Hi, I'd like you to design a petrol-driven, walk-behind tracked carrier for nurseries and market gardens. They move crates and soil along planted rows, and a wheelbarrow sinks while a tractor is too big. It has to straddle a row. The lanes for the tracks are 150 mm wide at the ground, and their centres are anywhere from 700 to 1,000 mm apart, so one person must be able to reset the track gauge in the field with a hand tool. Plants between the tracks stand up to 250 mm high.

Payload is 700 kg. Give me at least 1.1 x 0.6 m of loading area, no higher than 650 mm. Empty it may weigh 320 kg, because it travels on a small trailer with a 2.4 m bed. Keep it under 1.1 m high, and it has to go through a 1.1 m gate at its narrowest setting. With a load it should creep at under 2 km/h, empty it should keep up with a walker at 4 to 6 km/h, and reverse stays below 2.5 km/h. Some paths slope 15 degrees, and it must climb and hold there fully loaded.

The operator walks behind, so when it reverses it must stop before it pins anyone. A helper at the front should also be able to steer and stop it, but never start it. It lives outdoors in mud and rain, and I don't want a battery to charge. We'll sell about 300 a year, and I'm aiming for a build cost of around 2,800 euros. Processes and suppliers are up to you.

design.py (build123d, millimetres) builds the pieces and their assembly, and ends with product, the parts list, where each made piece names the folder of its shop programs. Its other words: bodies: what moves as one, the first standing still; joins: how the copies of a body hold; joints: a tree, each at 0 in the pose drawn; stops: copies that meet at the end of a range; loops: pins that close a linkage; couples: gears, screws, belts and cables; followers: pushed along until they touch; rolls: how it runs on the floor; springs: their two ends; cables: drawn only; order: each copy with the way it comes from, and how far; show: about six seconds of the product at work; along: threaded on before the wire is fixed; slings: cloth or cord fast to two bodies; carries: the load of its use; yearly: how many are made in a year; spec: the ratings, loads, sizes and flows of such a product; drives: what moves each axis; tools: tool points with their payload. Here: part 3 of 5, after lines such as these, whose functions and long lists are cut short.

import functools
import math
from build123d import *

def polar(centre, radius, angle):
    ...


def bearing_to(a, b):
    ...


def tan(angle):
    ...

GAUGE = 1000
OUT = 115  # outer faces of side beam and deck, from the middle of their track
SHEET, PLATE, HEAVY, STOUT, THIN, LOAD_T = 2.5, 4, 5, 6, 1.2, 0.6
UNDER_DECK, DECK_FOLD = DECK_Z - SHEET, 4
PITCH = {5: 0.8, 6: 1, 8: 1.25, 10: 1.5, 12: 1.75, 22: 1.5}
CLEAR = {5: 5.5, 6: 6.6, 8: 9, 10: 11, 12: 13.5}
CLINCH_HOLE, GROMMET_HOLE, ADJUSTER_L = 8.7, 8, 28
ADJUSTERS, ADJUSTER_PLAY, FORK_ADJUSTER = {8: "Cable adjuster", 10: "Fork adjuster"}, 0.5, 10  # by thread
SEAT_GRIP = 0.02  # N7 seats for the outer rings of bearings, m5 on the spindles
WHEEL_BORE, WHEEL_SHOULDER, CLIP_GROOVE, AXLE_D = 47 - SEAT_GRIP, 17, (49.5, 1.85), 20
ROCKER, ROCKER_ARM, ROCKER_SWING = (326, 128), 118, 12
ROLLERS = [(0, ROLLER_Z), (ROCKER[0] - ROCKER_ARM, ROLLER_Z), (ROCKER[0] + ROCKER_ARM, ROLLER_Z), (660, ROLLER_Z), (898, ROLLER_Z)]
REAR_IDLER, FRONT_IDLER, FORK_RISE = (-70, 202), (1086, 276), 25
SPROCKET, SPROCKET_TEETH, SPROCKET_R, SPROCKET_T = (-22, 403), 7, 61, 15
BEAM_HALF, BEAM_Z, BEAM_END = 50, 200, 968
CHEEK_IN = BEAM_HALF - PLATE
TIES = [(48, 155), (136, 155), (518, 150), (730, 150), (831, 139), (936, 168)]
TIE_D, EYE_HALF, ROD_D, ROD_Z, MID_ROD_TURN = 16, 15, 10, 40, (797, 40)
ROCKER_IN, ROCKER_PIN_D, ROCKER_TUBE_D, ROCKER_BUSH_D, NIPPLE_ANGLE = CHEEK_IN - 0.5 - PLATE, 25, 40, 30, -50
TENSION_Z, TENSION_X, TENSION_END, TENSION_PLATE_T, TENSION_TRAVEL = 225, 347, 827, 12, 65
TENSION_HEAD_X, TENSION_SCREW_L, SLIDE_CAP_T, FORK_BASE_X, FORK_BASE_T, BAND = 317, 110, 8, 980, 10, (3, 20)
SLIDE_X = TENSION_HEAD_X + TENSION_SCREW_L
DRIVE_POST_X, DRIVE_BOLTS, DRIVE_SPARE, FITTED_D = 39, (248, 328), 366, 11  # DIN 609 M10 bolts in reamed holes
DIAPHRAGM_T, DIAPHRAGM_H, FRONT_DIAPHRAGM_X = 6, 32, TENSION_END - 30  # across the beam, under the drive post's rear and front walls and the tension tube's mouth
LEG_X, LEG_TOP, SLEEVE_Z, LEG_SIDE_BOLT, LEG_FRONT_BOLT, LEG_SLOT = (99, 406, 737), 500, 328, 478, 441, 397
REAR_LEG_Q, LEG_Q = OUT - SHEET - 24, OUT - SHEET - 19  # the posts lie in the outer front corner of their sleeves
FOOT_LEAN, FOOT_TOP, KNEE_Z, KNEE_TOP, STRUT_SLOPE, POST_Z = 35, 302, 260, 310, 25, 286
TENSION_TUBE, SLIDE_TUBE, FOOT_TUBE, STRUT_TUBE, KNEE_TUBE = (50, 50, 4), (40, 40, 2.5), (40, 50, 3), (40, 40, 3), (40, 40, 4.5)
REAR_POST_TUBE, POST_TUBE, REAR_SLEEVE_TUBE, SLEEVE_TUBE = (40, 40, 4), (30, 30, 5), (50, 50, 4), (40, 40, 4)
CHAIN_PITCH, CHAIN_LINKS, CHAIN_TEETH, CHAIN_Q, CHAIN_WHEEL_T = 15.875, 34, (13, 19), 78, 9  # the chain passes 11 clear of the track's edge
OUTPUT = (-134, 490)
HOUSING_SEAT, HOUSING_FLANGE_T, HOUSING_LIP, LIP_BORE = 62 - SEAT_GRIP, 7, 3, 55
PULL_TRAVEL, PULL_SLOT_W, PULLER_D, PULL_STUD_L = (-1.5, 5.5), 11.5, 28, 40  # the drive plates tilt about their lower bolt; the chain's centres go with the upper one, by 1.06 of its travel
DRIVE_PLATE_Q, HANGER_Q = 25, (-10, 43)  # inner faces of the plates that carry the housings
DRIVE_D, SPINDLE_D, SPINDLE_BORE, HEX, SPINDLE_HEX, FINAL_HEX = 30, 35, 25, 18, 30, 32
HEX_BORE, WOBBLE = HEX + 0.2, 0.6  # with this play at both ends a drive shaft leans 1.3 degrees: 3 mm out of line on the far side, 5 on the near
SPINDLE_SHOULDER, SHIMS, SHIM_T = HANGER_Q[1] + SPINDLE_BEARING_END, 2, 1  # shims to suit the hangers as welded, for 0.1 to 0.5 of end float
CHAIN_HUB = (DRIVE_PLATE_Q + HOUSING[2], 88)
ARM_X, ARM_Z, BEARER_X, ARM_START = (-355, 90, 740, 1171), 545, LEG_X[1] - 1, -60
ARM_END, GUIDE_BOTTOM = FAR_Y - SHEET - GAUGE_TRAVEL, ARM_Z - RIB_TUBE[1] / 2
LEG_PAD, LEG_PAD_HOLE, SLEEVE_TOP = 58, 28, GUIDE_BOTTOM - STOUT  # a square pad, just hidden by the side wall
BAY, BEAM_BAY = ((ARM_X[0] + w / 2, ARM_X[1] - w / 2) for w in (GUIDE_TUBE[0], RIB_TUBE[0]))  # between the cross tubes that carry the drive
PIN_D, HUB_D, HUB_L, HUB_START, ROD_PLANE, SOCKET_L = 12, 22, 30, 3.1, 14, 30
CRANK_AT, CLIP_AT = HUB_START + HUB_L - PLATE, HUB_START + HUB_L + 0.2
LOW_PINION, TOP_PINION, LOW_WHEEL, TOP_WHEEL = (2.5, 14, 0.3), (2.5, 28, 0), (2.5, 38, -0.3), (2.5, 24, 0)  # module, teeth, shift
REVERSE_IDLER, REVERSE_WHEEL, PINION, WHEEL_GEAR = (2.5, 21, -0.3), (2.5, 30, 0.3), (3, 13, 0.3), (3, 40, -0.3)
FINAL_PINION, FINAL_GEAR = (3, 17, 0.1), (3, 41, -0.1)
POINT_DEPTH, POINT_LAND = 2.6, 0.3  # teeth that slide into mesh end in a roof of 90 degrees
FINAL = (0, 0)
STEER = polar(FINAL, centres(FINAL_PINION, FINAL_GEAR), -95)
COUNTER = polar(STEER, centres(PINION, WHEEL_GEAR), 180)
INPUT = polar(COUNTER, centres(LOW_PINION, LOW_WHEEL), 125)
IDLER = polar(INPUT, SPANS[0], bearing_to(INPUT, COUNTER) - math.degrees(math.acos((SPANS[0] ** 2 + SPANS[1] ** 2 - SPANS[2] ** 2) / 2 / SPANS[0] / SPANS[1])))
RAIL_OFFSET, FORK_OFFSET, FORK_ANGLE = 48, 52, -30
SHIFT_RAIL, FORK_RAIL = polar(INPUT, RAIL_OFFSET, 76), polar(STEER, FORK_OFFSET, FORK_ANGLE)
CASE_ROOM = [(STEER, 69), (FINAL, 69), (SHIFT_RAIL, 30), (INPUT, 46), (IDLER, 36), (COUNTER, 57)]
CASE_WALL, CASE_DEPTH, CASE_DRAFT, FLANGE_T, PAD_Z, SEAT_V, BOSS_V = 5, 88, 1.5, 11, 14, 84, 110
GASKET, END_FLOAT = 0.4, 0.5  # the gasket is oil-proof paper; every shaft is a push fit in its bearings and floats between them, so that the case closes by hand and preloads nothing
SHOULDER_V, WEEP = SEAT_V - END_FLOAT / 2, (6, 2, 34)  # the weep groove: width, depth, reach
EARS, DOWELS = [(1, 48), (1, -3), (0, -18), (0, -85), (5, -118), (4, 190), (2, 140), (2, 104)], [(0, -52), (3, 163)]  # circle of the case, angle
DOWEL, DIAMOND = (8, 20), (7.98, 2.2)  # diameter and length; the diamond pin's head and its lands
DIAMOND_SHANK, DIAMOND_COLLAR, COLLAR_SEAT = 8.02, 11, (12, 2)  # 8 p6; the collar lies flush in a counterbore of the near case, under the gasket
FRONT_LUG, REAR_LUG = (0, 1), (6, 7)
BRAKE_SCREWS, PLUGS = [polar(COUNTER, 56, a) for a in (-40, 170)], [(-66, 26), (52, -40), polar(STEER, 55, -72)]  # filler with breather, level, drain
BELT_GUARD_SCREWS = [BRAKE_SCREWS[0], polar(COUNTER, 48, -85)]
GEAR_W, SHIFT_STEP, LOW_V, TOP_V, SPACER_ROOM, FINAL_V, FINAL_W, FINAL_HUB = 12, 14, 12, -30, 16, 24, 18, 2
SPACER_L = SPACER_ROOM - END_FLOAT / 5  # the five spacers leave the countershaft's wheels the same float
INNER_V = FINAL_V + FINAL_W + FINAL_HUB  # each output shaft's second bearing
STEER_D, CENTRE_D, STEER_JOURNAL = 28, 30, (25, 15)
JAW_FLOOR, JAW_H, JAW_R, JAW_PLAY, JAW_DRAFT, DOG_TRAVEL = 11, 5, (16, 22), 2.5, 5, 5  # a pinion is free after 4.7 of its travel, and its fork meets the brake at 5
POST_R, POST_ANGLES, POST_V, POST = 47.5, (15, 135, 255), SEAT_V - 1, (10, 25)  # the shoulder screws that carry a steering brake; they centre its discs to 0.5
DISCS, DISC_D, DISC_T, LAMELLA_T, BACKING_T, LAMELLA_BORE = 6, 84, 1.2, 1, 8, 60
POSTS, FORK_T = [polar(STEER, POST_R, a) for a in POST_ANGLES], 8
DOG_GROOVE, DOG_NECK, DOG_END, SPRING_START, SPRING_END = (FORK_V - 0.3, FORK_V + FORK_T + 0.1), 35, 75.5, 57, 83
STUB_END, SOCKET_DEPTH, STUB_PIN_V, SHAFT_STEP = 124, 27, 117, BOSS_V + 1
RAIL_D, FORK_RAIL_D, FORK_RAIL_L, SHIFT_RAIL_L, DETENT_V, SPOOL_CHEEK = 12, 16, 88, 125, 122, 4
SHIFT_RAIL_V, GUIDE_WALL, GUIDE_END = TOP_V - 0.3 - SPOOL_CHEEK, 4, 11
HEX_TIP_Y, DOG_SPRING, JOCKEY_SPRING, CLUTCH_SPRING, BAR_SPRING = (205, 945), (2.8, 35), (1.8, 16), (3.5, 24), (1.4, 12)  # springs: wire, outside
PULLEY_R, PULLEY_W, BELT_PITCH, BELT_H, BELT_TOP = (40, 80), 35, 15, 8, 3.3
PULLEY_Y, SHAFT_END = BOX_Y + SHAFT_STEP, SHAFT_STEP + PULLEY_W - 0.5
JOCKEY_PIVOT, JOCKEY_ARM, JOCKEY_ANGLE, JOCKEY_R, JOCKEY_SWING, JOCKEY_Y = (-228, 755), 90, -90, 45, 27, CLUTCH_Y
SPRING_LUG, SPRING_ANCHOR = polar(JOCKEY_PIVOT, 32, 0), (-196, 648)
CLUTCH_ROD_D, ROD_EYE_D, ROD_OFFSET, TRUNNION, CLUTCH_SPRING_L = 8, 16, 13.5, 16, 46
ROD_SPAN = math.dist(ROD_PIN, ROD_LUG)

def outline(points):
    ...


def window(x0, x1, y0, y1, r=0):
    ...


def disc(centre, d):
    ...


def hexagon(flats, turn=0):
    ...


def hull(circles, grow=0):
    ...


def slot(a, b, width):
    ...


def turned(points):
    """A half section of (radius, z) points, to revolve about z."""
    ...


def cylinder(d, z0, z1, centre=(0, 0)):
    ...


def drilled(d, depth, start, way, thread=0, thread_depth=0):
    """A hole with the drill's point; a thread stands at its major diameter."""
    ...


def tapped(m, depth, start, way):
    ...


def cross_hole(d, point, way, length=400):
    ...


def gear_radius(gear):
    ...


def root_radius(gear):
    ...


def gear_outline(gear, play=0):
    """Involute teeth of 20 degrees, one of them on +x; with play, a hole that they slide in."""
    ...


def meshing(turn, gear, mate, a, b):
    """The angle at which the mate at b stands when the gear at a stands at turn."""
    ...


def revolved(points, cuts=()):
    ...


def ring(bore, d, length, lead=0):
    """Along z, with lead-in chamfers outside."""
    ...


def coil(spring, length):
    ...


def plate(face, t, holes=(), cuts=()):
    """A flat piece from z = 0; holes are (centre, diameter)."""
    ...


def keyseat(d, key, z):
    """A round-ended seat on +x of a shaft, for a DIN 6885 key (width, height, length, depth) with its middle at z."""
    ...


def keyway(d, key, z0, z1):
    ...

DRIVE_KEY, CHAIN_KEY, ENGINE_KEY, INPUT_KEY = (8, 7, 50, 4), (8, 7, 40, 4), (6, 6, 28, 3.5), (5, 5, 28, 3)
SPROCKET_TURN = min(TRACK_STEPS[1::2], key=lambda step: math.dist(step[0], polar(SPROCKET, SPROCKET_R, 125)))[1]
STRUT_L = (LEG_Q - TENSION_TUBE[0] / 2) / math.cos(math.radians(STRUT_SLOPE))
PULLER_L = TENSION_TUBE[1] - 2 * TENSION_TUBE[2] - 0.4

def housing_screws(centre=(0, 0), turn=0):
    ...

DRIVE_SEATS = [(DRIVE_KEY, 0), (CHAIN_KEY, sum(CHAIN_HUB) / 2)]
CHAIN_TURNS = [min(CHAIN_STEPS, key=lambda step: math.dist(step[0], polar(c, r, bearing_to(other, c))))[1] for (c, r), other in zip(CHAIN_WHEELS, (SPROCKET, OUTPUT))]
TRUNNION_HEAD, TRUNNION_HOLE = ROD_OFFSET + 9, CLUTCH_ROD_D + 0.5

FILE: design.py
def trunnion_blank():
    r, clip, corner_r = PIN_D / 2 - 0.03, HUB_L + 0.3, TRUNNION / math.sqrt(2) + 0.01
    return revolved([(0, -TRUNNION_HEAD), (corner_r, -TRUNNION_HEAD), (corner_r, 0), (r, 0), (r, clip), (4.5, clip), (4.5, clip + 1.15), (r, clip + 1.15), (r, clip + 3), (r - 1, clip + 4), (0, clip + 4)])


def make_trunnion():
    """The clutch rod slides through it: its spring pulls the jockey onto the belts, and its back nut pushes the jockey off."""
    with BuildPart() as trunnion:
        add(trunnion_blank())
        extrude(window(-TRUNNION / 2, TRUNNION / 2, -TRUNNION / 2, TRUNNION / 2), 50, both=True, mode=Mode.INTERSECT)
        add(cross_hole(TRUNNION_HOLE, (-20, 0, 0.1 - ROD_OFFSET), (1, 0, 0)), mode=Mode.SUBTRACT)
    return trunnion.part


CLUTCH_ROD_L, CLUTCH_ROD_THREAD, ROD_EYE_L = round(ROD_SPAN + CLUTCH_SPRING_L + 22), 110, POST[1] - 0.4


def make_clutch_rod():
    return ring(0, CLUTCH_ROD_D, CLUTCH_ROD_L)

def make_clutch_rod_eye():
    return ring(POST[0] + 0.1, ROD_EYE_D, ROD_EYE_L)


def make_clutch_spring():
    return coil(CLUTCH_SPRING, CLUTCH_SPRING_L)


JOCKEY_HUB_L = PULLEY_Y + PULLEY_W - JOCKEY_Y - CRANK_AT - PLATE + 2
JOCKEY_MID = JOCKEY_HUB_L - 2 - PULLEY_W / 2


def make_jockey_hub():
    """The fixed part of a bought idler pulley."""
    z0, z1 = JOCKEY_MID - 9, JOCKEY_MID + 9
    return revolved([(5.2, 0), (9, 0), (9, z0), (14, z0), (14, z1), (9, z1), (9, JOCKEY_HUB_L), (5.2, JOCKEY_HUB_L)])


def make_jockey_pulley():
    half = [(JOCKEY_R, PULLEY_W / 2), (JOCKEY_R - 1.5, PULLEY_W / 2), (JOCKEY_R - 1.5, 1.5), (20, 1.5), (20, 11), (12, 11), (12, 9.1), (14.1, 9.1)]
    return revolved([(r, JOCKEY_MID + z) for r, z in half] + [(r, JOCKEY_MID - z) for r, z in half[::-1]])


JOCKEY_SPRING_L = round(math.dist(SPRING_LUG, SPRING_ANCHOR) - 10)


def make_jockey_spring():
    return coil(JOCKEY_SPRING, JOCKEY_SPRING_L)


# ================================================================ Transaxle
def ear(spec, out=CASE_WALL + 12):
    centre, radius = CASE_ROOM[spec[0]]
    return polar(centre, radius + out, spec[1])


def case_plan(hand):
    """The near half (hand 1) and the far half (-1), each seen from outside: its room, and its bosses as (centre, radius outside, radius inside)."""
    def flip(c):
        return c[0], hand * c[1]

    bosses = [(FINAL, 40, 37), (STEER, 33, 31), (COUNTER, 28, 25), (INPUT, 28, 25), (FORK_RAIL, 18, 18), *((c, 10, 0) for c in POSTS)]
    bosses += [(SHIFT_RAIL, 22, 22), *((c, 10, 0) for c in BRAKE_SCREWS), *((c, 12, 0) for c in PLUGS)] if hand > 0 else [(IDLER, 20, 22), *((c, 10, 0) for c in BELT_GUARD_SCREWS)]
    return flip, [(flip(c), r) for c, r in CASE_ROOM][::hand], [(flip(c), outer, inner) for c, outer, inner in bosses]


def case_screws(hand):
    """Blind M6 holes: for the brake in the near half, for the belt guard in the far one."""
    return BRAKE_SCREWS if hand > 0 else [(x, -z) for x, z in BELT_GUARD_SCREWS]


IDLER_SEAT_V, OUTPUT_BOSS_V, POST_THREAD = SEAT_V + 2, INNER_V + 1, 15


def case_seats(hand):
    """Bores from inside: centre, and steps of (diameter, to v)."""
    small = [(40 - SEAT_GRIP, SEAT_V + 12), (30, SEAT_V + 19.5)]
    seats = [(FINAL, [(62 - SEAT_GRIP, SEAT_V + 16), (47, SEAT_V + 23), (33, BOSS_V)]), (STEER, [(52 - SEAT_GRIP, SEAT_V + STEER_JOURNAL[1]), (39.5, SEAT_V + 17)]),
             (COUNTER, small + [(19, BOSS_V)] * (hand > 0)), (INPUT, small + [(19, BOSS_V)] * (hand < 0)), (FORK_RAIL, [(FORK_RAIL_D + 2 * GUIDE_WALL, BOSS_V)])]
    return seats + [(SHIFT_RAIL, [(RAIL_D + 2 * GUIDE_WALL, BOSS_V)]) if hand > 0 else (IDLER, [(25, IDLER_SEAT_V), (20, BOSS_V)])]


def drafted(face, z0, z1):
    return Solid.extrude_taper(Plane.XY.offset(z0) * face, (0, 0, z1 - z0), CASE_DRAFT)


def boss(centre, r, z0, z1):
    return Solid.make_cone(r + abs(z1 - z0) * tan(3), r, abs(z1 - z0), Plane((*centre, z0), z_dir=(0, 0, z1 - z0)))


def case_inside(hand, stock=0):
    """With stock, as cast: the posts' bosses stand proud, and the long boss is cored."""
    flip, room, bosses = case_plan(hand)
    with BuildPart() as inside:
        add(drafted(hull(room, 3 * tan(CASE_DRAFT)), -3, CASE_DEPTH))
        fillet(inside.faces().sort_by(Axis.Z)[-1].edges(), 4)
        add([boss(c, r, CASE_DEPTH + 1, OUTPUT_BOSS_V if c == FINAL else SEAT_V) for c, _, r in bosses if r], mode=Mode.SUBTRACT)
        add([boss(flip(c), 11, CASE_DEPTH + 1, POST_V - stock) for c in POSTS], mode=Mode.SUBTRACT)
        if stock:
            add(boss(FINAL, 25.5, OUTPUT_BOSS_V - 1, SEAT_V + 13))
    return inside.part


def case_outside(hand, stock=0):
    """As cast, with so much stock on the faces that are machined. The roots of the bosses have no fillets"""
    flip, room, bosses = case_plan(hand)
    low = GASKET / 2 - stock
    with BuildPart() as half:
        add(drafted(hull(room, CASE_WALL - low * tan(CASE_DRAFT)), low, CASE_DEPTH + CASE_WALL))
        fillet(half.faces().sort_by(Axis.Z)[-1].edges(), 9)
        add([drafted(hull(room, CASE_WALL + 5), low, FLANGE_T), *(drafted(slot(flip(ear(e, 0)), flip(ear(e)), 24), low, FLANGE_T) for e in EARS + DOWELS)])
        fillet(half.faces().filter_by_position(Axis.Z, FLANGE_T - 0.1, FLANGE_T + 0.1)[0].inner_wires()[0].edges(), 2.5)
        add([boss(flip(ear(e)), 9, FLANGE_T - 1, PAD_Z + stock) for e in EARS] + [boss(c, r, CASE_DEPTH - 4, BOSS_V + stock) for c, r, _ in bosses if r])
        webs = [(INPUT, SHIFT_RAIL if hand > 0 else IDLER, 36), (STEER, FORK_RAIL, 30), *((STEER, c, 16) for c in (*POSTS, BRAKE_SCREWS[0])), (STEER, PLUGS[2], 16) if hand > 0 else (COUNTER, BELT_GUARD_SCREWS[1], 16)]
        add([drafted(slot(flip(a), flip(b), width), CASE_DEPTH, BOSS_V + stock) for a, b, width in webs])
    return half.part


def case_half(hand):
    flip = case_plan(hand)[0]
    with BuildPart() as half:
        add(case_outside(hand))
        add(case_inside(hand), mode=Mode.SUBTRACT)
        add([cylinder(d, INNER_V, v, flip(c)) for c, steps in case_seats(hand) for d, v in steps], mode=Mode.SUBTRACT)
        add([cylinder(CLEAR[8] if hand > 0 else 8, 0, PAD_Z, flip(ear(e))) for e in EARS] + [cylinder(8, 0, PAD_Z, flip(ear(e))) for e in DOWELS], mode=Mode.SUBTRACT)
        add([tapped(6, 11, (*c, BOSS_V), (0, 0, -1)) for c in case_screws(hand)] + [tapped(8, POST_THREAD, (*flip(c), POST_V), (0, 0, 1)) for c in POSTS], mode=Mode.SUBTRACT)
        if hand > 0:
            add(cylinder(COLLAR_SEAT[0], 0, GASKET / 2 + COLLAR_SEAT[1], flip(ear(DOWELS[1]))), mode=Mode.SUBTRACT)
            add([cylinder(12, SEAT_V, BOSS_V, c) for c in PLUGS], mode=Mode.SUBTRACT)
            extrude(Plane.XY.offset(BOSS_V) * slot(COUNTER, polar(COUNTER, WEEP[2], -90), WEEP[0]), -WEEP[1], mode=Mode.SUBTRACT)  # oil that passes the seal drips out behind the brake
    return half.part


def make_near_case():
    return case_half(1)


def make_far_case():
    return case_half(-1)


def make_gasket():
    with BuildPart() as gasket:
        extrude([hull(CASE_ROOM, CASE_WALL + 5), *(slot(ear(e, 0), ear(e), 24) for e in EARS + DOWELS)], GASKET)
        extrude([hull(CASE_ROOM), *(disc(ear(e), CLEAR[8]) for e in EARS + DOWELS)], GASKET, mode=Mode.SUBTRACT)
    return gasket.part


def case_lug(ears, rear):
    """Hangs the case by two of its flange screws, and takes its torque to a cross tube."""
    top, holes = UNDER_DECK - OUTPUT[1], [ear(EARS[k]) for k in ears]
    (x0, x1), low, root = sorted(x for x, _ in holes), min(z for _, z in holes) - 14, BAY[not rear] - OUTPUT[0]
    tip, knee = (x1 + 14, x0 - 14) if rear else (x0 - 14, x1 + 14)
    face = outline([(tip, top), (tip, low), (knee, low, 4), (root, GUIDE_BOTTOM - OUTPUT[1]), (root, top)])
    return plate(face, HEAVY, [(c, CLEAR[8]) for c in holes], [hull(CASE_ROOM, CASE_WALL + 1.5)])


def make_front_lug():
    return case_lug(FRONT_LUG, False)


def make_rear_lug():
    return case_lug(REAR_LUG, True)


# The gears stand so that each pair slides into mesh; a hexagon bore is turned to suit.
INPUT_TURN = bearing_to(INPUT, COUNTER)
LOW_TURN, TOP_TURN = (meshing(INPUT_TURN, a, b, INPUT, COUNTER) for a, b in ((LOW_PINION, LOW_WHEEL), (TOP_PINION, TOP_WHEEL)))
IDLER_TURN = meshing(INPUT_TURN, LOW_PINION, REVERSE_IDLER, INPUT, IDLER)
REVERSE_TURN = meshing(IDLER_TURN, REVERSE_IDLER, REVERSE_WHEEL, IDLER, COUNTER)
COUNTER_TURN = LOW_TURN
STEER_TURN = meshing(COUNTER_TURN, PINION, WHEEL_GEAR, COUNTER, STEER)
FINAL_TURN = meshing(STEER_TURN, FINAL_PINION, FINAL_GEAR, STEER, FINAL)
CLUSTER_L, PINION_W, DOG_START = LOW_V + GEAR_W - TOP_V, 22, JAW_FLOOR + 0.3
TOP_WHEEL_V, REVERSE_V = TOP_V - 2 * SHIFT_STEP, LOW_V + 2 * SHIFT_STEP
TOP_HUB, PINION_HUB = SEAT_V - SPACER_ROOM + TOP_WHEEL_V, LOW_V - PINION_W - TOP_WHEEL_V - GEAR_W - SPACER_ROOM


def gear_blank(name):
    """The turned blank: rims are (gear, from, to), body holds (radius, from, to) steps between them, and a socket (diameter, depth) lies in its top."""
    bore, rims, body, socket = GEARS[name][:4]
    steps = sorted([(gear_radius(g), a, b) for g, a, b in rims] + list(body), key=lambda step: step[1])
    outside = [p for r, a, b in steps for p in ((r, a), (r, b))]
    r, top = outside[-1]
    if name in TIP_LEAD:
        outside[-1:] = [(r, top - TIP_LEAD[name]), (r - TIP_LEAD[name], top)]
    inside = [(socket[0] / 2, top), (socket[0] / 2, top - socket[1]), (bore / 2, top - socket[1])] if socket else [(bore / 2, top)]
    return revolved([(bore / 2, steps[0][1]), *outside, *inside])


SPIGOT, SPIGOT_GRIP, WEB_HOLES = (25, 8), 0.03, (22, [polar((0, 0), 36, 30 + 60 * k) for k in range(6)])
DOG_TEETH = [(FINAL_PINION, DOG_START + JAW_H + 0.7, DOG_GROOVE[0] - 1), (FINAL_PINION, DOG_GROOVE[1] + 1, DOG_END)]  # the second rim drives the brake's discs
TIP_LEAD = {"dog pinion": 1.5}
GEARS = {  # bore, rims, body, socket, the hexagon that is broached (across flats, turn), and the faces where the teeth are pointed
    "cluster": (HEX, [(TOP_PINION, 0, GEAR_W)], [(14.5, GEAR_W, CLUSTER_L - GEAR_W)], (SPIGOT[0], SPIGOT[1] + 1), (HEX_BORE, 0), (-1,)),
    "low pinion": (HEX, [(LOW_PINION, 0, GEAR_W)], [((SPIGOT[0] + SPIGOT_GRIP) / 2, -SPIGOT[1], 0)], None, (HEX_BORE, 0), (-1, 1)),
    "low wheel": (HEX, [(LOW_WHEEL, 0, GEAR_W)], [], None, (HEX_BORE, 0), (-1, 1)),
    "top wheel": (HEX, [(TOP_WHEEL, 0, GEAR_W)], [(16, -TOP_HUB, 0)], None, (HEX_BORE, TOP_TURN - COUNTER_TURN), (1,)),
    "reverse wheel": (HEX, [(REVERSE_WHEEL, 0, GEAR_W)], [], None, (HEX_BORE, REVERSE_TURN - COUNTER_TURN), ()),
    "counter pinion": (HEX, [(PINION, 0, PINION_W)], [(15, -PINION_HUB, 0)], None, (HEX_BORE, 0), ()),
    "reverse idler": (20, [(REVERSE_IDLER, 0, GEAR_W)], [], None, None, (-1,)),
    "final wheel": (FINAL_HEX, [(FINAL_GEAR, 0, FINAL_W)], [(20, FINAL_W, FINAL_W + FINAL_HUB)], None, (FINAL_HEX + 0.2, 0), ()),
    "centre wheel": (CENTRE_D, [(WHEEL_GEAR, -FINAL_W / 2, FINAL_W / 2)], [(JAW_R[1], -JAW_FLOOR - JAW_H, -FINAL_W / 2), (JAW_R[1], FINAL_W / 2, JAW_FLOOR + JAW_H)], None, None, ()),
    "dog pinion": (STEER_D, DOG_TEETH, [(JAW_R[1], DOG_START, DOG_TEETH[0][1]), (JAW_R[1], DOG_TEETH[0][2], DOG_GROOVE[0]), (DOG_NECK / 2, *DOG_GROOVE), (JAW_R[1], DOG_GROOVE[1], DOG_TEETH[1][1])],
                   (DOG_SPRING[1] + 1.5, DOG_END - SPRING_START), None, (1,)),
}


def jaw_apex(depth):
    """How far past the axis the flanks of a gap meet, so deep under the jaws' tips."""
    return JAW_PLAY - 2 * depth * tan(JAW_DRAFT)


def jaw_gaps(tips, floor, turn):
    """What is milled from a face to leave three tapered jaws, one of them at turn."""
    gaps = [cylinder(2 * JAW_R[0], tips, floor)]
    for a in (turn + 60 + 120 * k for k in range(3)):
        ends = [(z, polar((0, 0), -jaw_apex(abs(z - tips)), a)) for z in (tips, floor)]
        gaps.append(Solid.make_loft([Wire.make_polygon([(*p, z) for p in (apex, polar(apex, 32, a - 30), polar(apex, 32, a + 30))]) for z, apex in ends], True))
    return gaps


def pointing_pass(gear):
    """The chamfer mill's line beside the tooth on +x: from, to, and how far aside."""
    aside = POINT_DEPTH + POINT_LAND / 2
    return math.sqrt((root_radius(gear) + 0.7) ** 2 - aside ** 2), gear_radius(gear) + 1, aside


def pointing(gear, z, way):
    """The V-grooves that point the teeth of the face at z, which looks along way."""
    start, end, aside = pointing_pass(gear)
    groove = Solid.extrude_taper(Plane((0, 0, z + 0.2 * way), x_dir=(1, 0, 0), z_dir=(0, 0, -way)) * slot((start, 0), (end, 0), 2 * POINT_DEPTH + 0.4), (0, 0, -way * (POINT_DEPTH + 0.17)), 45)
    return [[Rot(Z=360 * k / gear[1]) * Pos(Y=hand * aside) * groove for k in range(gear[1])] for hand in (-1, 1)]


def end_face(rims, way):
    """The outermost rim along way, and the z of its outer face."""
    return (rims[-1][0], rims[-1][2]) if way > 0 else rims[0][:2]


def cut_gear(name, jaws=(), holed=False):
    _, rims, _, _, broached, pointed = GEARS[name]
    with BuildPart() as gear:
        add(gear_blank(name))
        for spec, a, b in rims:
            extrude(Plane.XY.offset(a) * Face(Wire.make_circle(gear_radius(spec) + 5), [gear_outline(spec).outer_wire()]), b - a, dir=(0, 0, 1), mode=Mode.SUBTRACT)
        for way in pointed:
            for flanks in pointing(*end_face(rims, way), way):
                add(flanks, mode=Mode.SUBTRACT)
        if broached:
            extrude(hexagon(*broached), 60, both=True, mode=Mode.SUBTRACT)
        for jaw in jaws:
            add(jaw_gaps(*jaw), mode=Mode.SUBTRACT)
        if holed:
            extrude([disc(c, WEB_HOLES[0]) for c in WEB_HOLES[1]], 30, both=True, mode=Mode.SUBTRACT)
    return gear.part


def make_cluster():
    return cut_gear("cluster")


def make_low_pinion():
    """Pressed into the cluster, on a hexagon mandrel, once both its ends are pointed."""
    return cut_gear("low pinion")


def make_low_wheel():
    return cut_gear("low wheel")


def make_top_wheel():
    return cut_gear("top wheel")


def make_reverse_wheel():
    return cut_gear("reverse wheel")


def make_counter_pinion():
    return cut_gear("counter pinion")


def make_reverse_idler():
    return cut_gear("reverse idler")


def make_final_wheel():
    return cut_gear("final wheel", holed=True)


def make_centre_wheel():
    return cut_gear("centre wheel", [(way * (JAW_FLOOR + JAW_H), way * JAW_FLOOR, 0) for way in (1, -1)], True)


def make_dog_pinion():
    """Its outer teeth are pointed and their tips chamfered: while the shaft is rocked they pick up the brake's discs one by one, and the case sinks shut."""
    return cut_gear("dog pinion", [(DOG_START, DOG_START + JAW_H, 60)])


SHAFT_KEY_V = SHAFT_STEP + PULLEY_W / 2 - 1.5


def gear_shaft_blank():
    end, body = SEAT_V + 12, HEX / math.sqrt(3) + 0.01
    return revolved([(0, -end), (8, -end), (8.5, 0.5 - end), (8.5, -SHOULDER_V), (body, -SHOULDER_V), (body, SHOULDER_V), (8.5, SHOULDER_V), (8.5, SHAFT_STEP - 0.5), (8.2, SHAFT_STEP), (7.5, SHAFT_STEP),
                     (7.5, SHAFT_END - 0.5), (7, SHAFT_END), (0, SHAFT_END)], [tapped(6, 14, (0, 0, SHAFT_END), (0, 0, -1))])


def make_gear_shaft():
    """Input shaft and countershaft, from hexagon bar; the long end takes the pulley or the brake drum, and is hardened and plunge-ground where the seal runs."""
    with BuildPart() as shaft:
        add(gear_shaft_blank())
        extrude(hexagon(HEX), 200, both=True, mode=Mode.INTERSECT)
        add(keyseat(15, INPUT_KEY, SHAFT_KEY_V), mode=Mode.SUBTRACT)
    return shaft.part


def make_gear_spacer():
    return ring(21.2, 24.2, SPACER_L)


STEER_SEATS = (CENTRE_D + 0.04, STEER_D - 0.06, STEER_JOURNAL[0] - 0.01)  # pressed, sliding, bearing
STEER_SHOULDER = SPRING_END - END_FLOAT / 2


def make_steering_shaft():
    end, (centre, body, journal) = SEAT_V + STEER_JOURNAL[1], (d / 2 for d in STEER_SEATS)
    half = [(centre, JAW_FLOOR - 4), (body, JAW_FLOOR - 0.2), (body, STEER_SHOULDER), (journal, STEER_SHOULDER), (journal, end - 1), (journal - 1, end)]
    return revolved([(0, -end), *((r, -z) for r, z in half[::-1]), *half, (0, end)])


def make_dog_spring():
    return coil(DOG_SPRING, SPRING_END - SPRING_START)


def make_brake_disc():
    """Runs in the oil, on the outer teeth of a dog pinion. Six of them hold 43 N m for each kN of the fork: a gentle turn, a pivot, or a stop on both tracks."""
    return plate(disc((0, 0), DISC_D), DISC_T, cuts=[gear_outline(FINAL_PINION, 0.2)])


def brake_ring(t):
    """A steel plate of a steering brake, with an ear for each post."""
    posts = [polar((0, 0), POST_R, a - POST_ANGLES[0]) for a in POST_ANGLES]
    with BuildPart() as lamella:
        extrude([disc((0, 0), DISC_D + 1), *(slot((0, 0), c, 22) for c in posts)], t)
        extrude([disc((0, 0), LAMELLA_BORE), *(disc(c, POST[0] + 0.4) for c in posts)], t, mode=Mode.SUBTRACT)
    return lamella.part


def make_lamella():
    return brake_ring(LAMELLA_T)


def make_pressure_plate():
    return brake_ring(PLATE)


def make_backing_plate():
    return brake_ring(BACKING_T)


def output_shaft_blank():
    r, body = DRIVE_D / 2, FINAL_HEX / math.sqrt(3) + 0.01
    return revolved([(0, 0.5), (9.5, 0.5), (10, 1), (10, FINAL_V), (body, FINAL_V), (body, INNER_V), (r, INNER_V), (r, STUB_END - 2), (r - 0.7, STUB_END), (0, STUB_END)], [drilled(HEX + 0.5, SOCKET_DEPTH + 5, (0, 0, STUB_END), (0, 0, -1))])


def make_output_shaft():
    """Its flats are milled true to the journals: they centre the final wheel."""
    with BuildPart() as shaft:
        add(output_shaft_blank())
        extrude(hexagon(FINAL_HEX), 200, mode=Mode.INTERSECT)
        extrude(Plane.XY.offset(STUB_END) * hexagon(HEX + WOBBLE), -SOCKET_DEPTH, mode=Mode.SUBTRACT)
        add(cross_hole(5, (0, -20, STUB_PIN_V), (0, 1, 0)), mode=Mode.SUBTRACT)
    return shaft.part


def make_centre_sleeve():
    """A loose thrust spacer between the two final wheels."""
    end = FINAL_V - END_FLOAT / 2
    half = [(13.5, FINAL_V - 4), (19.5, FINAL_V - 4), (19.5, end), (10.8, end), (10.25, end - 0.5)]
    return revolved(half + [(r, -z) for r, z in half[::-1]])


def make_output_spacer():
    return ring(DRIVE_D + 0.2, 38, SEAT_V - INNER_V - 16, 0.5)


IDLER_PIN_TOP = REVERSE_V + GEAR_W + 0.2


def make_idler_pin():
    tip = REVERSE_V - 0.2
    return revolved([(0, tip - 4), (7, tip - 4), (7.44, tip - 3.5), (7.44, tip - 1.35), (6, tip - 1.35), (6, tip), (7.44, tip), (7.44, IDLER_PIN_TOP), (12, IDLER_PIN_TOP), (12, IDLER_SEAT_V), (10.02, IDLER_SEAT_V), (10.02, BOSS_V - 1), (9.5, BOSS_V), (0, BOSS_V)])


def make_idler_bush():
    return ring(15, 20.07, GEAR_W, 0.5)


def rail_guide(d, length, body, m):
    """Pressed into the case; a rail slides in it and the cable's adjuster screws into its end."""
    seat, r = BOSS_V - SEAT_V, d / 2
    bottom, spigot = length - GUIDE_END, r + GUIDE_WALL + 0.02
    return revolved([(r + 0.7, 0), (spigot - 0.52, 0), (spigot, 1), (spigot, seat), (body / 2, seat), (body / 2, length - 1), (body / 2 - 1, length), (m / 2, length), (m / 2, bottom + (r - 0.25 - m / 2) / tan(59)),
                     (r - 0.25, bottom), (r - 0.25, bottom - 0.5), (r, bottom - 0.5), (r, 1.2)])


FORK_GUIDE_L, SHIFT_GUIDE_L = 76, 116


def make_fork_guide():
    return rail_guide(FORK_RAIL_D, FORK_GUIDE_L, 27, FORK_ADJUSTER)


def shift_guide_blank():
    return rail_guide(RAIL_D, SHIFT_GUIDE_L, 31, 8)


def make_shift_guide():
    with BuildPart() as guide:
        add(shift_guide_blank())
        add(cross_hole(8, (0, 0, DETENT_V - SEAT_V), (1, 0, 0)), mode=Mode.SUBTRACT)
    return guide.part


def rail(d, length, screw, grooves):
    """Tapped for the fork's screw (size, depth) at z = 0 and for the cable's end at the other."""
    r = d / 2 - 0.03
    return revolved([(0, 0), (r, 0), (r, length - 0.7), (r - 0.7, length), (0, length)], [*grooves, tapped(*screw, (0, 0, 0), (0, 0, 1)), tapped(5, 7, (0, 0, length), (0, 0, -1))])


O_RING_AT, DETENT_DEPTH, FORK_SCREW = 58, 1.3, (10, 20)
DETENTS = [DETENT_V + SHIFT_RAIL_V + k * SHIFT_STEP for k in range(-2, 3)]


def make_fork_rail():
    return rail(FORK_RAIL_D, FORK_RAIL_L, FORK_SCREW, [Pos(Z=O_RING_AT - 1) * ring(FORK_RAIL_D - 2.4, FORK_RAIL_D + 2, 2)])


def make_shift_rail():
    return rail(RAIL_D, SHIFT_RAIL_L, (6, 14), [Solid.make_torus(RAIL_D / 2 - DETENT_DEPTH + 2.5, 2.5, Plane((0, 0, z))) for z in DETENTS])


def make_steering_fork():
    """Draws the pinion out of the jaws by its groove, and then presses the brake with its broad face."""
    half = [(-10, -36, 5), (7, -36, 20), (FORK_OFFSET + 11, -10, 9)]
    face = outline(half + [(x, -y, r) for x, y, r in half[::-1]])
    return plate(face, FORK_T, [((FORK_OFFSET, 0), 10.5)], [slot((-30, 0), (0, 0), DOG_NECK + 0.8)])


SPOOL_L = GEAR_W + 0.6 + 2 * SPOOL_CHEEK


def make_shift_spool():
    """Its cheeks straddle the rim of the cluster's large wheel."""
    return revolved([(3.3, 0), (22, 0), (22, SPOOL_CHEEK), (9, SPOOL_CHEEK), (9, SPOOL_L - SPOOL_CHEEK), (22, SPOOL_L - SPOOL_CHEEK), (22, SPOOL_L), (3.3, SPOOL_L)])


def make_plunger():
    """Bought M8 spring plunger; z = 0 at its nose."""
    return revolved([(2.3, 0), (4, 0), (4, 16), (0, 16), (0, 6), (2.3, 6)])


def make_plunger_ball():
    with BuildPart() as ball:
        Sphere(2.25)
    return ball.part


BRAKE_D, BRAKE_TORQUE, BRAKE_ARM = 90, 40, polar((0, 0), 62, 150)


def make_brake_plate():
    """Back plate, shoes and cam lever of the bought brake."""
    screws = [(c[0] - COUNTER[0], c[1] - COUNTER[1]) for c in BRAKE_SCREWS]
    with BuildPart() as brake:
        extrude([disc((0, 0), BRAKE_D + 18), *(slot((0, 0), c, 18) for c in screws), slot((0, 0), BRAKE_ARM, 22)], 3)
        add([cylinder(BRAKE_D - 0.4, 3, 27), cylinder(16, 3, 24, BRAKE_ARM)])
        extrude([disc((0, 0), 30), *(disc(c, CLEAR[6]) for c in screws)], 30, mode=Mode.SUBTRACT)
    return brake.part


def make_brake_drum():
    r = BRAKE_D / 2
    return revolved([(7.5, 0), (14, 0), (14, 28), (r, 28), (r, 3), (r + 5, 3), (r + 5, 32, 3), (14, 32), (14, PULLEY_W), (7.5, PULLEY_W)], [keyway(15, INPUT_KEY, 0, PULLEY_W)])


# ================================================================ Standard parts
HEX_HEADS = {6: (10, 4, 5.2), 8: (13, 5.3, 6.8), 10: (16, 6.4, 8.4), 12: (18, 7.5, 10.8)}  # across flats, head, nut
CAP_HEADS = {5: (8.5, 4), 6: (10, 5), 8: (13, 6), 10: (16, 8)}  # head, key


def hex_body(flats, height):
    r, c = flats / math.sqrt(3), 0.06 * flats
    with BuildPart() as head:
        extrude(hexagon(flats), height)
        revolve(turned([(0, 0), (flats / 2, 0), (r + 0.1, c), (r + 0.1, height - c), (flats / 2, height), (0, height)]), Axis.Z, mode=Mode.INTERSECT)
    return head.part


def shank(m, length):
    return [(0, -length), (m / 2 - 0.6, -length), (m / 2, 0.6 - length), (m / 2, 0)]


def make_bolt(m, length):
    with BuildPart() as bolt:
        add(hex_body(*HEX_HEADS[m][:2]))
        revolve(turned([*shank(m, length), (0, 0)]), Axis.Z)
    return bolt.part


def make_cap_screw(m, length):
    d, key = CAP_HEADS[m]
    return revolved([*shank(m, length), (d / 2, 0), (d / 2, 0.9 * m), (d / 2 - 0.1 * m, m), (0, m)], [Solid.extrude(Plane.XY.offset(0.45 * m) * hexagon(key), (0, 0, m))])


FITTED_L = 61


def make_fitted_bolt():
    with BuildPart() as bolt:
        add(make_bolt(10, 80))
        revolve(turned([(0, -FITTED_L), (FITTED_D / 2 - 0.5, -FITTED_L), (FITTED_D / 2, 0.5 - FITTED_L), (FITTED_D / 2, 0), (0, 0)]), Axis.Z)
    return bolt.part


def make_shoulder_screw():
    """z = 0 at the shoulder."""
    d, length = POST
    return revolved([*shank(8, 13), (d / 2 - 0.02, 0), (d / 2 - 0.02, length), (8, length), (8, length + 6.2), (7.2, length + 7), (0, length + 7)], [Solid.extrude(Plane.XY.offset(length + 3) * hexagon(5), (0, 0, 5))])


def make_set_screw(m, length):
    return revolved([*shank(m, length), (0, 0)], [Solid.extrude(Plane.XY * hexagon(m / 2), (0, 0, -0.65 * m))])


def make_pan_screw(length):
    cross = [Solid.extrude(Plane.XY.offset(2.4) * window(-a, a, -b, b), (0, 0, 3)) for a, b in ((3, 0.6), (0.6, 3))]
    return revolved([*shank(6, length), (6, 0), (6, 4.6, 2.6), (0, 4.6)], cross)


def make_button_screw(length):
    return revolved([*shank(6, length), (5.25, 0), (5.25, 0.5), (4.4, 2.4, 3), (2.2, 3.3), (0, 3.3)], [Solid.extrude(Plane.XY.offset(1.3) * hexagon(3.6), (0, 0, 3))])


def make_nut(m, insert=0):
    flats, _, height = HEX_HEADS[m]
    with BuildPart() as nut:
        add(hex_body(flats, height))
        if insert:
            add(cylinder(0.9 * flats, height, height + insert))
        Hole(m / 2, 20)
    return nut.part


def make_thin_nut(m):
    with BuildPart() as nut:
        add(hex_body(HEX_HEADS[m][0], m / 2))
        Hole(m / 2, 10)
    return nut.part


def make_breather():
    with BuildPart() as plug:
        add(hex_body(*HEX_HEADS[12][:2]))
        revolve(turned([*shank(12, 16), (7, 0), (7, 16, 3), (0, 16)]), Axis.Z)
        add([cylinder(4, -16, 13), cross_hole(2, (0, 0, 11), (0, -1, 0))], mode=Mode.SUBTRACT)
    return plug.part


def make_clinch_nut():
    return revolved([(3, -0.9), (CLINCH_HOLE / 2, -0.9), (CLINCH_HOLE / 2, 0), (5.5, 0), (5.5, 4), (3, 4)])


BEARINGS = {"6203": (17, 40, 12, 24.4), "6204": (20, 47, 14, 28.6), "6205": (25, 52, 15, 33.6), "6007-2RS": (35, 62, 14, 45), "6206": (30, 62, 16, 40),
            "6206-2RS": (30, 62, 16, 40)}  # bore, outside, width, outside of the inner ring


def make_race(size, outer):
    bore, d, width, parting = BEARINGS[size]
    return ring(parting + 0.4, d, width, 0.3) if outer else ring(bore, parting, width)


def make_grooved_race(size, outer):
    """Takes a dog spring's thrust."""
    bore, d, width, parting = BEARINGS[size]
    r, half = parting / 2 + 0.2 * outer, width / 4 + 0.1 * outer
    race = [(r, 0), (r, width / 2 - half), (r + 2, width / 2 - half), (r + 2, width / 2 + half), (r, width / 2 + half), (r, width)]
    return revolved(race + ([(d / 2 - 0.3, width), (d / 2, width - 0.3), (d / 2, 0.3), (d / 2 - 0.3, 0)] if outer else [(bore / 2, width), (bore / 2, 0)]))


def make_seal(bore, d):
    return revolved([(d / 2, 0), (d / 2, 7), (bore / 2 + 0.6, 7), (bore / 2, 3), (bore / 2 + 0.6, 1), (bore / 2 + 2, 1), (bore / 2 + 2, 5), (d / 2 - 2, 5), (d / 2 - 2, 0)])


def make_clip(bore, d, t, gap):
    return plate(disc((0, 0), d), t, [((0, 0), bore)], [window(0, d, -gap / 2, gap / 2)])


def make_key(key):
    width, height, length, _ = key
    return plate(slot((0, (width - length) / 2), (0, (length - width) / 2), width), height)


def make_diamond_pin():
    """Its free half is relieved along x, the line to the round dowel, so that it only keeps the far case from turning"""
    (d, length), (r, land) = DOWEL, (size / 2 for size in DIAMOND)
    flank = math.sqrt(r * r - land * land)
    tip = land + flank * tan(30)
    shank, collar, face = DIAMOND_SHANK / 2, DIAMOND_COLLAR / 2, (length - GASKET) / 2
    seat = face - COLLAR_SEAT[1]
    with BuildPart() as pin:
        revolve(turned([(0, 0), (shank - 0.6, 0), (shank, 0.6), (shank, seat), (collar, seat), (collar, face), (r, face), (r, length - 1.5), (r - 0.6, length), (0, length)]), Axis.Z)
        for hand in (-1, 1):
            relief = outline([(hand * land, flank), (hand * tip, 0), (hand * land, -flank), (hand * d, -d), (hand * d, d)])
            extrude(Plane.XY.offset(face) * relief, length, dir=(0, 0, 1), mode=Mode.SUBTRACT)
    return pin.part


def make_o_ring():
    with BuildPart() as seal:
        Torus(FORK_RAIL_D / 2 - 0.6, 0.75)
    return seal.part


# ================================================================ Where each copy sits, what holds it, and the order of assembly
X, Y, Z = Vector(1, 0, 0), Vector(0, 1, 0), Vector(0, 0, 1)
PLACES, BODIES, JOINS, JOINTS, LOOPS, COUPLES, FOLLOWERS, STOPS, SPRINGS, SLINGS = {}, {"frame": []}, [], [], [], [], [], [], [], []


def spot(place, y):
    return Vector(place[0], y, place[1])


def toward(angle):
    return spot(polar((0, 0), 1, angle), 0)


def at(point, way=Z, x_dir=None):
    return Location(Plane(point, x_dir=x_dir, z_dir=way))


def across(place, y, hand=-1, turn=0):
    """The piece's z runs along y, to the near side for hand -1, and its x stands at turn in the side view."""
    return at(spot(place, y), Y * hand, toward(turn))


def side_view(y):
    return across((0, 0), y)


def new_copy(piece, place, body):
    PLACES.setdefault(piece, []).append(place)
    BODIES.setdefault(body, []).append(name := f"{piece}-{len(PLACES[piece])}")
    return name


def copies(piece, part):
    return [place * part for place in PLACES[piece]]

class Group:
    """Pieces that are put together aside. A way is a direction with a travel, a list of moves from the place outward, or a word."""

    def __init__(self, name, body="frame"):
        self.name, self.body, self.steps = name, body, []

    @property
    def first(self):
        return self.steps[0]["put"][0]

    def step(self, names, way=None, travel=40):
        how = {} if way is None else {"in_place": way} if isinstance(way, str) else {"path": way} if isinstance(way, list) else {"from": way, "travel": travel}
        self.steps.append({"put": names, **how})

    def add(self, piece, place, way=None, travel=40, body=None, **joins):
        name = new_copy(piece, place, body or self.body)
        self.step([name], way, travel)
        JOINS.extend([name, other, kind] for kind, others in joins.items() for other in ([others] if isinstance(others, str) else others))
        return name

    def unit(self, parts, way, travel=40):
        names = [new_copy(*part) for part in parts]
        self.step(names, way, travel)
        return names

    def put(self, groups, way=None, travel=40):
        groups = groups if isinstance(groups, list) else [groups]
        self.steps += [{"group": group.name, "steps": group.steps} for group in groups]
        self.step([f"@{group.name}" for group in groups], way, travel)

    def screw(self, piece, point, way, washer=None, body=None, travel=None, lock=None):
        """A screw, and its washers, on the face at point."""
        for under in filter(None, (washer, lock)):
            self.add(under, at(point, way), way, 10, body)
            point = point + way * WASHERS[under][2]
        path = travel if isinstance(travel, list) else way
        return self.add(piece, at(point, way), path, travel or int(piece.rpartition("x")[2]) + 3, body)

    def adjuster(self, point, way, out, t=0, m=8):
        """Anchors a cable's sheath and sets its length: between two nuts on a plate of thickness t, or in a tapped hole."""
        self.add(ADJUSTERS[m], at(point + way * (out - ADJUSTER_L), way), way, ADJUSTER_L - out + 2)
        self.add(f"Thin nut M{m}", at(point, way), way, out + 1)
        if t:
            self.add(f"Thin nut M{m}", at(point - way * t, -way), -way, ADJUSTER_L - out - t + 1)

    def bearing(self, size, place, inner, outer, way, seat, travel=30):
        rings = self.unit([(f"Bearing {size} inner", place, inner), (f"Bearing {size} outer", place, outer)], way, travel)
        JOINS.append([rings[1], seat, "press"])
        return rings

    def key(self, piece, key, d, place, y, turn, body):
        return self.add(piece, at(spot(polar(place, d / 2 - key[3], turn), y), toward(turn), toward(turn + 90)), toward(turn), 10, body)


def hinge(name, on, place, y, **more):
    JOINTS.append({"name": name, "type": "hinge", "on": on, "moves": name, "at": spot(place, y), "axis": -Y, **more})
    return name


def slide(name, on, point, axis, low, high, **more):
    JOINTS.append({"name": name, "type": "slide", "on": on, "moves": name, "at": point, "axis": axis, "range": [low, high], **more})
    return name


def couple(follows, drive, between, **more):
    COUPLES.append({"follows": follows, "drive": drive, "between": between, **more})


def pull(follows, drive, ratio):
    COUPLES.append({"follows": follows, "drive": drive, "ratio": ratio, "cable": True})


WASHERS = {"Large washer M10": (10.5, 30, 2.5), "Washer M10": (10.5, 20, 2), "Large washer M8": (8.4, 24, 2), "Tie washer": (8.4, 21, 2), "Washer M8": (8.4, 16, 1.6),
           "Large washer M6": (6.4, 18, 1.6), "Sealing washer": (12.2, 18, 1.5), "Wave washer": (6.4, 12, 0.5), "Lock washer": (6.4, 11, 0.7),
           "Spring washer M6": (6.1, 11.8, 1.6), "Spring washer M8": (8.1, 14.8, 2), "Spring washer M10": (10.2, 18.1, 2.2), "Spring seat": (25.1, 33.5, SEAT_V - SPRING_END),
           "Fitted washer": (11.2, 20, 2), "Shim": (35.1, 45, SHIM_T)}
SIDES = {"near": (0, -1, "side beam"), "far": (GAUGE, 1, "frame")}  # middle of the track, the way outward, and the body that carries it


def fit_wheel(group, name, place, y, carrier, way):
    """Builds one wheel, brings its axle into the slots and clamps it."""
    wheel, hub = Group(f"{name} unit", carrier), hinge(name, carrier, place, y)
    shell = wheel.add("Wheel", across(place, y), body=hub)
    for hand in (-1, 1):
        wheel.add("Circlip 47", across(place, y + hand * WHEEL_SHOULDER, -hand), Y * hand, 30, hub, snap=shell)
    for hand in (-1, 1):
        wheel.bearing("6204", across(place, y + hand * WHEEL_SHOULDER, hand), carrier, hub, Y * hand, shell, 40)
        wheel.add("Wheel seal", across(place, y + hand * (WHEEL_SHOULDER + 15), hand), Y * hand, 25, hub, press=shell)
        if hand < 0:
            wheel.add("Axle", across(place, y), Y, 100)
        wheel.add("Collar", across(place, y + hand * (WHEEL_SHOULDER + 14), hand), Y * hand, 25)
    group.put(wheel, way, 130)
    for hand in (-1, 1):
        group.screw("Bolt M10x25", spot(place, y + hand * BEAM_HALF), Y * hand, "Large washer M10", carrier)
    return name, shell


def weld_track_frame(label):
    y, hand, body = SIDES[label]
    frame, out = Group(f"{label} track frame", body), Y * hand
    beam = [frame.add("Near beam half", Pos(0, y, 0))]
    beam.append(frame.add("Far beam half", Pos(0, y, 0), Y, weld=beam[0]))
    for x in (*(DRIVE_POST_X + way * (TENSION_TUBE[0] - TENSION_TUBE[2]) / 2 for way in (-1, 1)), FRONT_DIAPHRAGM_X):
        frame.add("Diaphragm", at((x - DIAPHRAGM_T / 2, y, BEAM_Z - PLATE), X, Y), -Z, 130, weld=beam)
    post = frame.add("Drive post", Pos(DRIVE_POST_X, y, BEAM_Z), Z, weld=beam)
    frame.add("Post bush", across((DRIVE_POST_X, DRIVE_BOLTS[0]), y + TENSION_TUBE[1] / 2), -Y, 55, weld=post)
    strutted = Group(f"{label} strutted tube", body)  # welded aside, where the torch reaches under the struts
    tube = strutted.add("Tension tube", at((TENSION_X + TENSION_PLATE_T, y, TENSION_Z), X, Y), weld=beam)
    aside = X * (KNEE_TUBE[0] / 2 - KNEE_TUBE[2] - POST_TUBE[0] / 2)  # the post has 1 to spare, and lies against the knee's back wall
    bends, rise = [Vector(x, y + hand * LEG_Q, KNEE_Z) for x in LEG_X[1:]], (out + Z * tan(STRUT_SLOPE)).normalized()
    struts = [strutted.add("Strut", at(bend + aside - rise * STRUT_L, rise, Z - out * tan(STRUT_SLOPE)), out, weld=tube) for bend in bends]
    frame.put(strutted, Z)
    frame.add("Tension plate", at((TENSION_X, y, TENSION_Z), X, Y), -X, weld=tube)
    frame.add("Tension band", at((TENSION_END - BAND[1], y, TENSION_Z), X, Y), Z, 60, weld=tube)
    lean, top = Z + out * tan(FOOT_LEAN), Vector(LEG_X[0], y + hand * REAR_LEG_Q, FOOT_TOP)
    foot = frame.add("Foot", at(top - lean * (FOOT_TOP - BEAM_Z), lean, out - Z * tan(FOOT_LEAN)), Z, weld=beam[hand > 0])
    cap = frame.add("Foot cap", at(top, Z, X), Z, weld=foot)
    posts = [(frame.add("Rear post", at(top + Z * PLATE, Z, X), Z, weld=cap), top, REAR_POST_TUBE[0] / 2)]
    for bend, strut in zip(bends, struts):
        knee = frame.add("Knee", at(bend + aside, Z, -out), Z, weld=strut)
        posts.append((frame.add("Post", Pos(bend.X, bend.Y, POST_Z), Z, weld=knee), bend, POST_TUBE[0] / 2))
    for post, foot, half in posts:
        for way, z in ((out, LEG_SIDE_BOLT), (X, LEG_FRONT_BOLT)):
            frame.add("Leg nut", at(Vector(foot.X, foot.Y, z) + way * half, -way), way, 20, weld=post)
    return frame


def fit_sprocket_drive(gear, label):
    y, hand, body = SIDES[label]
    turning, turn = hinge(f"{label} track", body, SPROCKET, y), CHAIN_TURNS[1]
    drive, wheel = Group(f"{label} sprocket drive", body), Group(f"{label} sprocket", turning)
    hub = wheel.add("Sprocket hub", across(SPROCKET, y, hand, turn))
    sprocket = wheel.add("Sprocket", across(SPROCKET, y + SPROCKET_T / 2, -1, SPROCKET_TURN), -Y, weld=hub)
    drive.add("Drive shaft", across(SPROCKET, y, hand, turn), body=turning)
    drive.key("Key 8x50", DRIVE_KEY, DRIVE_D, SPROCKET, y, turn, turning)
    drive.put(wheel, Y * -hand, 80)
    for way, piece in ((-1, "Near drive plate"), (1, "Far drive plate")):
        cheek, face = Group(f"{label} {piece.lower()} unit", body), y + way * DRIVE_PLATE_Q
        cheek.add(piece, side_view(face))
        housing = cheek.add("Housing", across(SPROCKET, face, way), Y * way, 20)
        for c in housing_screws(SPROCKET):
            cheek.screw("Cap screw M5x12", spot(c, face + way * (HEAVY + HOUSING_FLANGE_T)), Y * way)
        cheek.bearing("6206-2RS", across(SPROCKET, face + way * HOUSING_LIP, way), turning, body, Y * way, housing)
        drive.put(cheek, Y * way, 80)
    drive.key("Key 8x40", CHAIN_KEY, DRIVE_D, SPROCKET, y + hand * DRIVE_SEATS[1][1], turn, turning)
    chain_wheel = drive.add("Lower chain wheel", across(SPROCKET, y + hand * CHAIN_Q, hand, turn), Y * hand, 55, turning)
    for way, q in ((-hand, CHAIN_HUB[0]), (hand, CHAIN_HUB[1])):
        drive.add("End washer", across(SPROCKET, y + way * q, way), Y * way, 10, turning)
        drive.screw("Bolt M10x20", spot(SPROCKET, y + way * (q + PLATE)), Y * way, body=turning, lock="Spring washer M10")
    upper = Vector(DRIVE_POST_X, y, DRIVE_BOLTS[1])
    gear.add("Chain puller", at(upper - Y * PULLER_L / 2, Y, X), Z, 60)
    gear.screw(f"Set screw M10x{PULL_STUD_L}", upper + X * (FITTED_D / 2 + 0.5 + PULL_STUD_L), X)
    gear.put(drive, Z, 280)
    for z in DRIVE_BOLTS:
        faces = [Vector(DRIVE_POST_X, y + way * (DRIVE_PLATE_Q + HEAVY), z) for way in (hand, -hand)]
        gear.screw("Fitted bolt M10x80", faces[0], Y * hand, "Fitted washer")
        gear.screw("Lock nut M10", faces[1], Y * -hand, "Washer M10", travel=20)
    gear.add("Large washer M10", at(upper + X * TENSION_TUBE[0] / 2, X), X, 25)
    gear.screw("Lock nut M10", upper + X * (TENSION_TUBE[0] / 2 + WASHERS["Large washer M10"][2]), X, travel=25)
    return turning, sprocket, chain_wheel


def running_gear(label):
    y, hand, body = SIDES[label]
    gear, wheels = Group(f"{label} running gear", body), []
    gear.put(weld_track_frame(label))

    tensioner = slide(f"{label} tensioner", body, Vector(SLIDE_X, y, TENSION_Z), X, -TENSION_TRAVEL, 0)  # the screw has 19 mm more, of which a new track takes 7; the band is drawn taut at 0
    bar = Group(f"{label} idler slide", tensioner)
    tube = bar.add("Slide tube", at((SLIDE_X + SLIDE_CAP_T, y, TENSION_Z), X, Y))
    cap = bar.add("Slide cap", at((SLIDE_X, y, TENSION_Z), X, Y), -X, weld=tube)
    base = bar.add("Fork base", at((FORK_BASE_X, y, TENSION_Z), X, Y), X, weld=tube)
    for way in (-1, 1):
        bar.add("Fork cheek", across(FRONT_IDLER, y + way * (BEAM_HALF - PLATE / 2) + PLATE / 2), Y * way, weld=base)
    wheels.append(fit_wheel(bar, f"{label} front idler", FRONT_IDLER, y, tensioner, toward(FORK_RISE)))
    gear.put(bar, X, 560)
    gear.add("Nut M12", at((TENSION_X, y, TENSION_Z), -X), -X, 20)
    screw = gear.screw("Bolt M12x110", Vector(TENSION_HEAD_X, y, TENSION_Z), -X, body=f"{label} tension screw")
    JOINTS.append({"name": f"{label} tension screw", "type": "screw", "on": body, "moves": f"{label} tension screw", "at": (TENSION_X, y, TENSION_Z), "axis": X, "pitch": PITCH[12],
                   "range": [-360 * round((SLIDE_X - TENSION_X + 13) / PITCH[12]), 0], "comes_out": True})
    FOLLOWERS.append({"joint": tensioner, "between": [cap, screw], "toward": -1})

    rocker = hinge(f"{label} rocker", body, ROCKER, y, range=[-ROCKER_SWING, ROCKER_SWING])
    bogie = Group(f"{label} bogie", rocker)
    rod = bogie.add("Rocker rod", across(ROCKER, y))
    tube = bogie.add("Rocker tube", across(ROCKER, y + ROCKER_IN, -1, NIPPLE_ANGLE), -Y, 60, weld=rod)
    arms = [bogie.add("Rocker plate", across(ROCKER, y + way * ROCKER_IN, way, 90 + 90 * way), Y * way, weld=tube) for way in (-1, 1)]
    for way in (-1, 1):
        bogie.add("Rocker bush", across(ROCKER, y + way * (CHEEK_IN - 0.2), -way), Y * way, press=tube)
    bogie.add("Grease nipple", at(spot(polar(ROCKER, (ROCKER_TUBE_D - 1) / 2, NIPPLE_ANGLE), y), toward(NIPPLE_ANGLE)), [toward(NIPPLE_ANGLE) * 28, Y * 100])
    bogie.add("Rocker pin", across(ROCKER, y), -Y, 100, body)
    wheels += [fit_wheel(bogie, f"{label} roller {k + 1}", ROLLERS[k], y, rocker, -Z) for k in (1, 2)]
    gear.put(bogie, -Z, 130)
    for way in (-1, 1):
        gear.screw("Bolt M10x25", spot(ROCKER, y + way * BEAM_HALF), Y * way, "Large washer M10")
    STOPS.extend({"joint": rocker, "at": end, "between": [arms[0], f"Near beam half-{len(PLACES['Near beam half'])}"]} for end in (-ROCKER_SWING, ROCKER_SWING))
    wheels += [fit_wheel(gear, f"{label} roller {k + 1}", ROLLERS[k], y, body, -Z) for k in (0, 3, 4)]
    wheels.append(fit_wheel(gear, f"{label} rear idler", REAR_IDLER, y, body, -X))

    for k, (piece, way) in enumerate((("Rear rod", -Z), ("Mid rod", -Z), ("Front rod", [Vector(9, 0, -30), Vector(0, 0, -130)]))):
        guide = Group(f"{label} track guide {k + 1}", body)
        holder = guide.add(piece, side_view(y))
        if piece == "Mid rod":
            holder = guide.add("Rod plate", side_view(y + PLATE / 2), -Y, weld=holder)
        for tie in TIES[2 * k:2 * k + 2]:
            guide.add("Rod eye", across(tie, y + EYE_HALF), -Y, weld=holder)
        gear.put(guide, way, 160)
    for tie, gap in zip(TIES, (104, 104, 552, 780, 780, 1000)):
        for way in (-1, 1):
            gear.add("Eye spacer", across(tie, y + way * EYE_HALF, way), [Vector(gap - tie[0], 0, 0), Vector(0, 0, -150)])
        gear.screw("Bolt M8x120", spot(tie, y + hand * BEAM_HALF), Y * hand, "Tie washer")
        gear.screw("Lock nut M8", spot(tie, y - hand * BEAM_HALF), Y * -hand, "Tie washer", travel=25)

    turning, sprocket, chain_wheel = fit_sprocket_drive(gear, label)
    track = gear.add("Track", side_view(y), "wound")
    for wheel, shell in wheels:
        couple(wheel, turning, [shell, sprocket], belt=track)
    return gear, chain_wheel


LEG_RIBS = (ARM_X[1], BEARER_X, ARM_X[2])


def weld_leg_pad(group, sheet, label, tube, x):
    """Welded to the cross tube at x on the bench, where the torch reaches both its sides. Later one fillet along the wall's lower edge joins wall, pad and sleeve."""
    y, hand, _ = SIDES[label]
    return group.add("Leg pad", at((LEG_X[LEG_RIBS.index(x)] - 1, y + hand * (OUT - SHEET), SLEEVE_TOP), Z, X * -hand), -Z, weld=[tube, sheet])
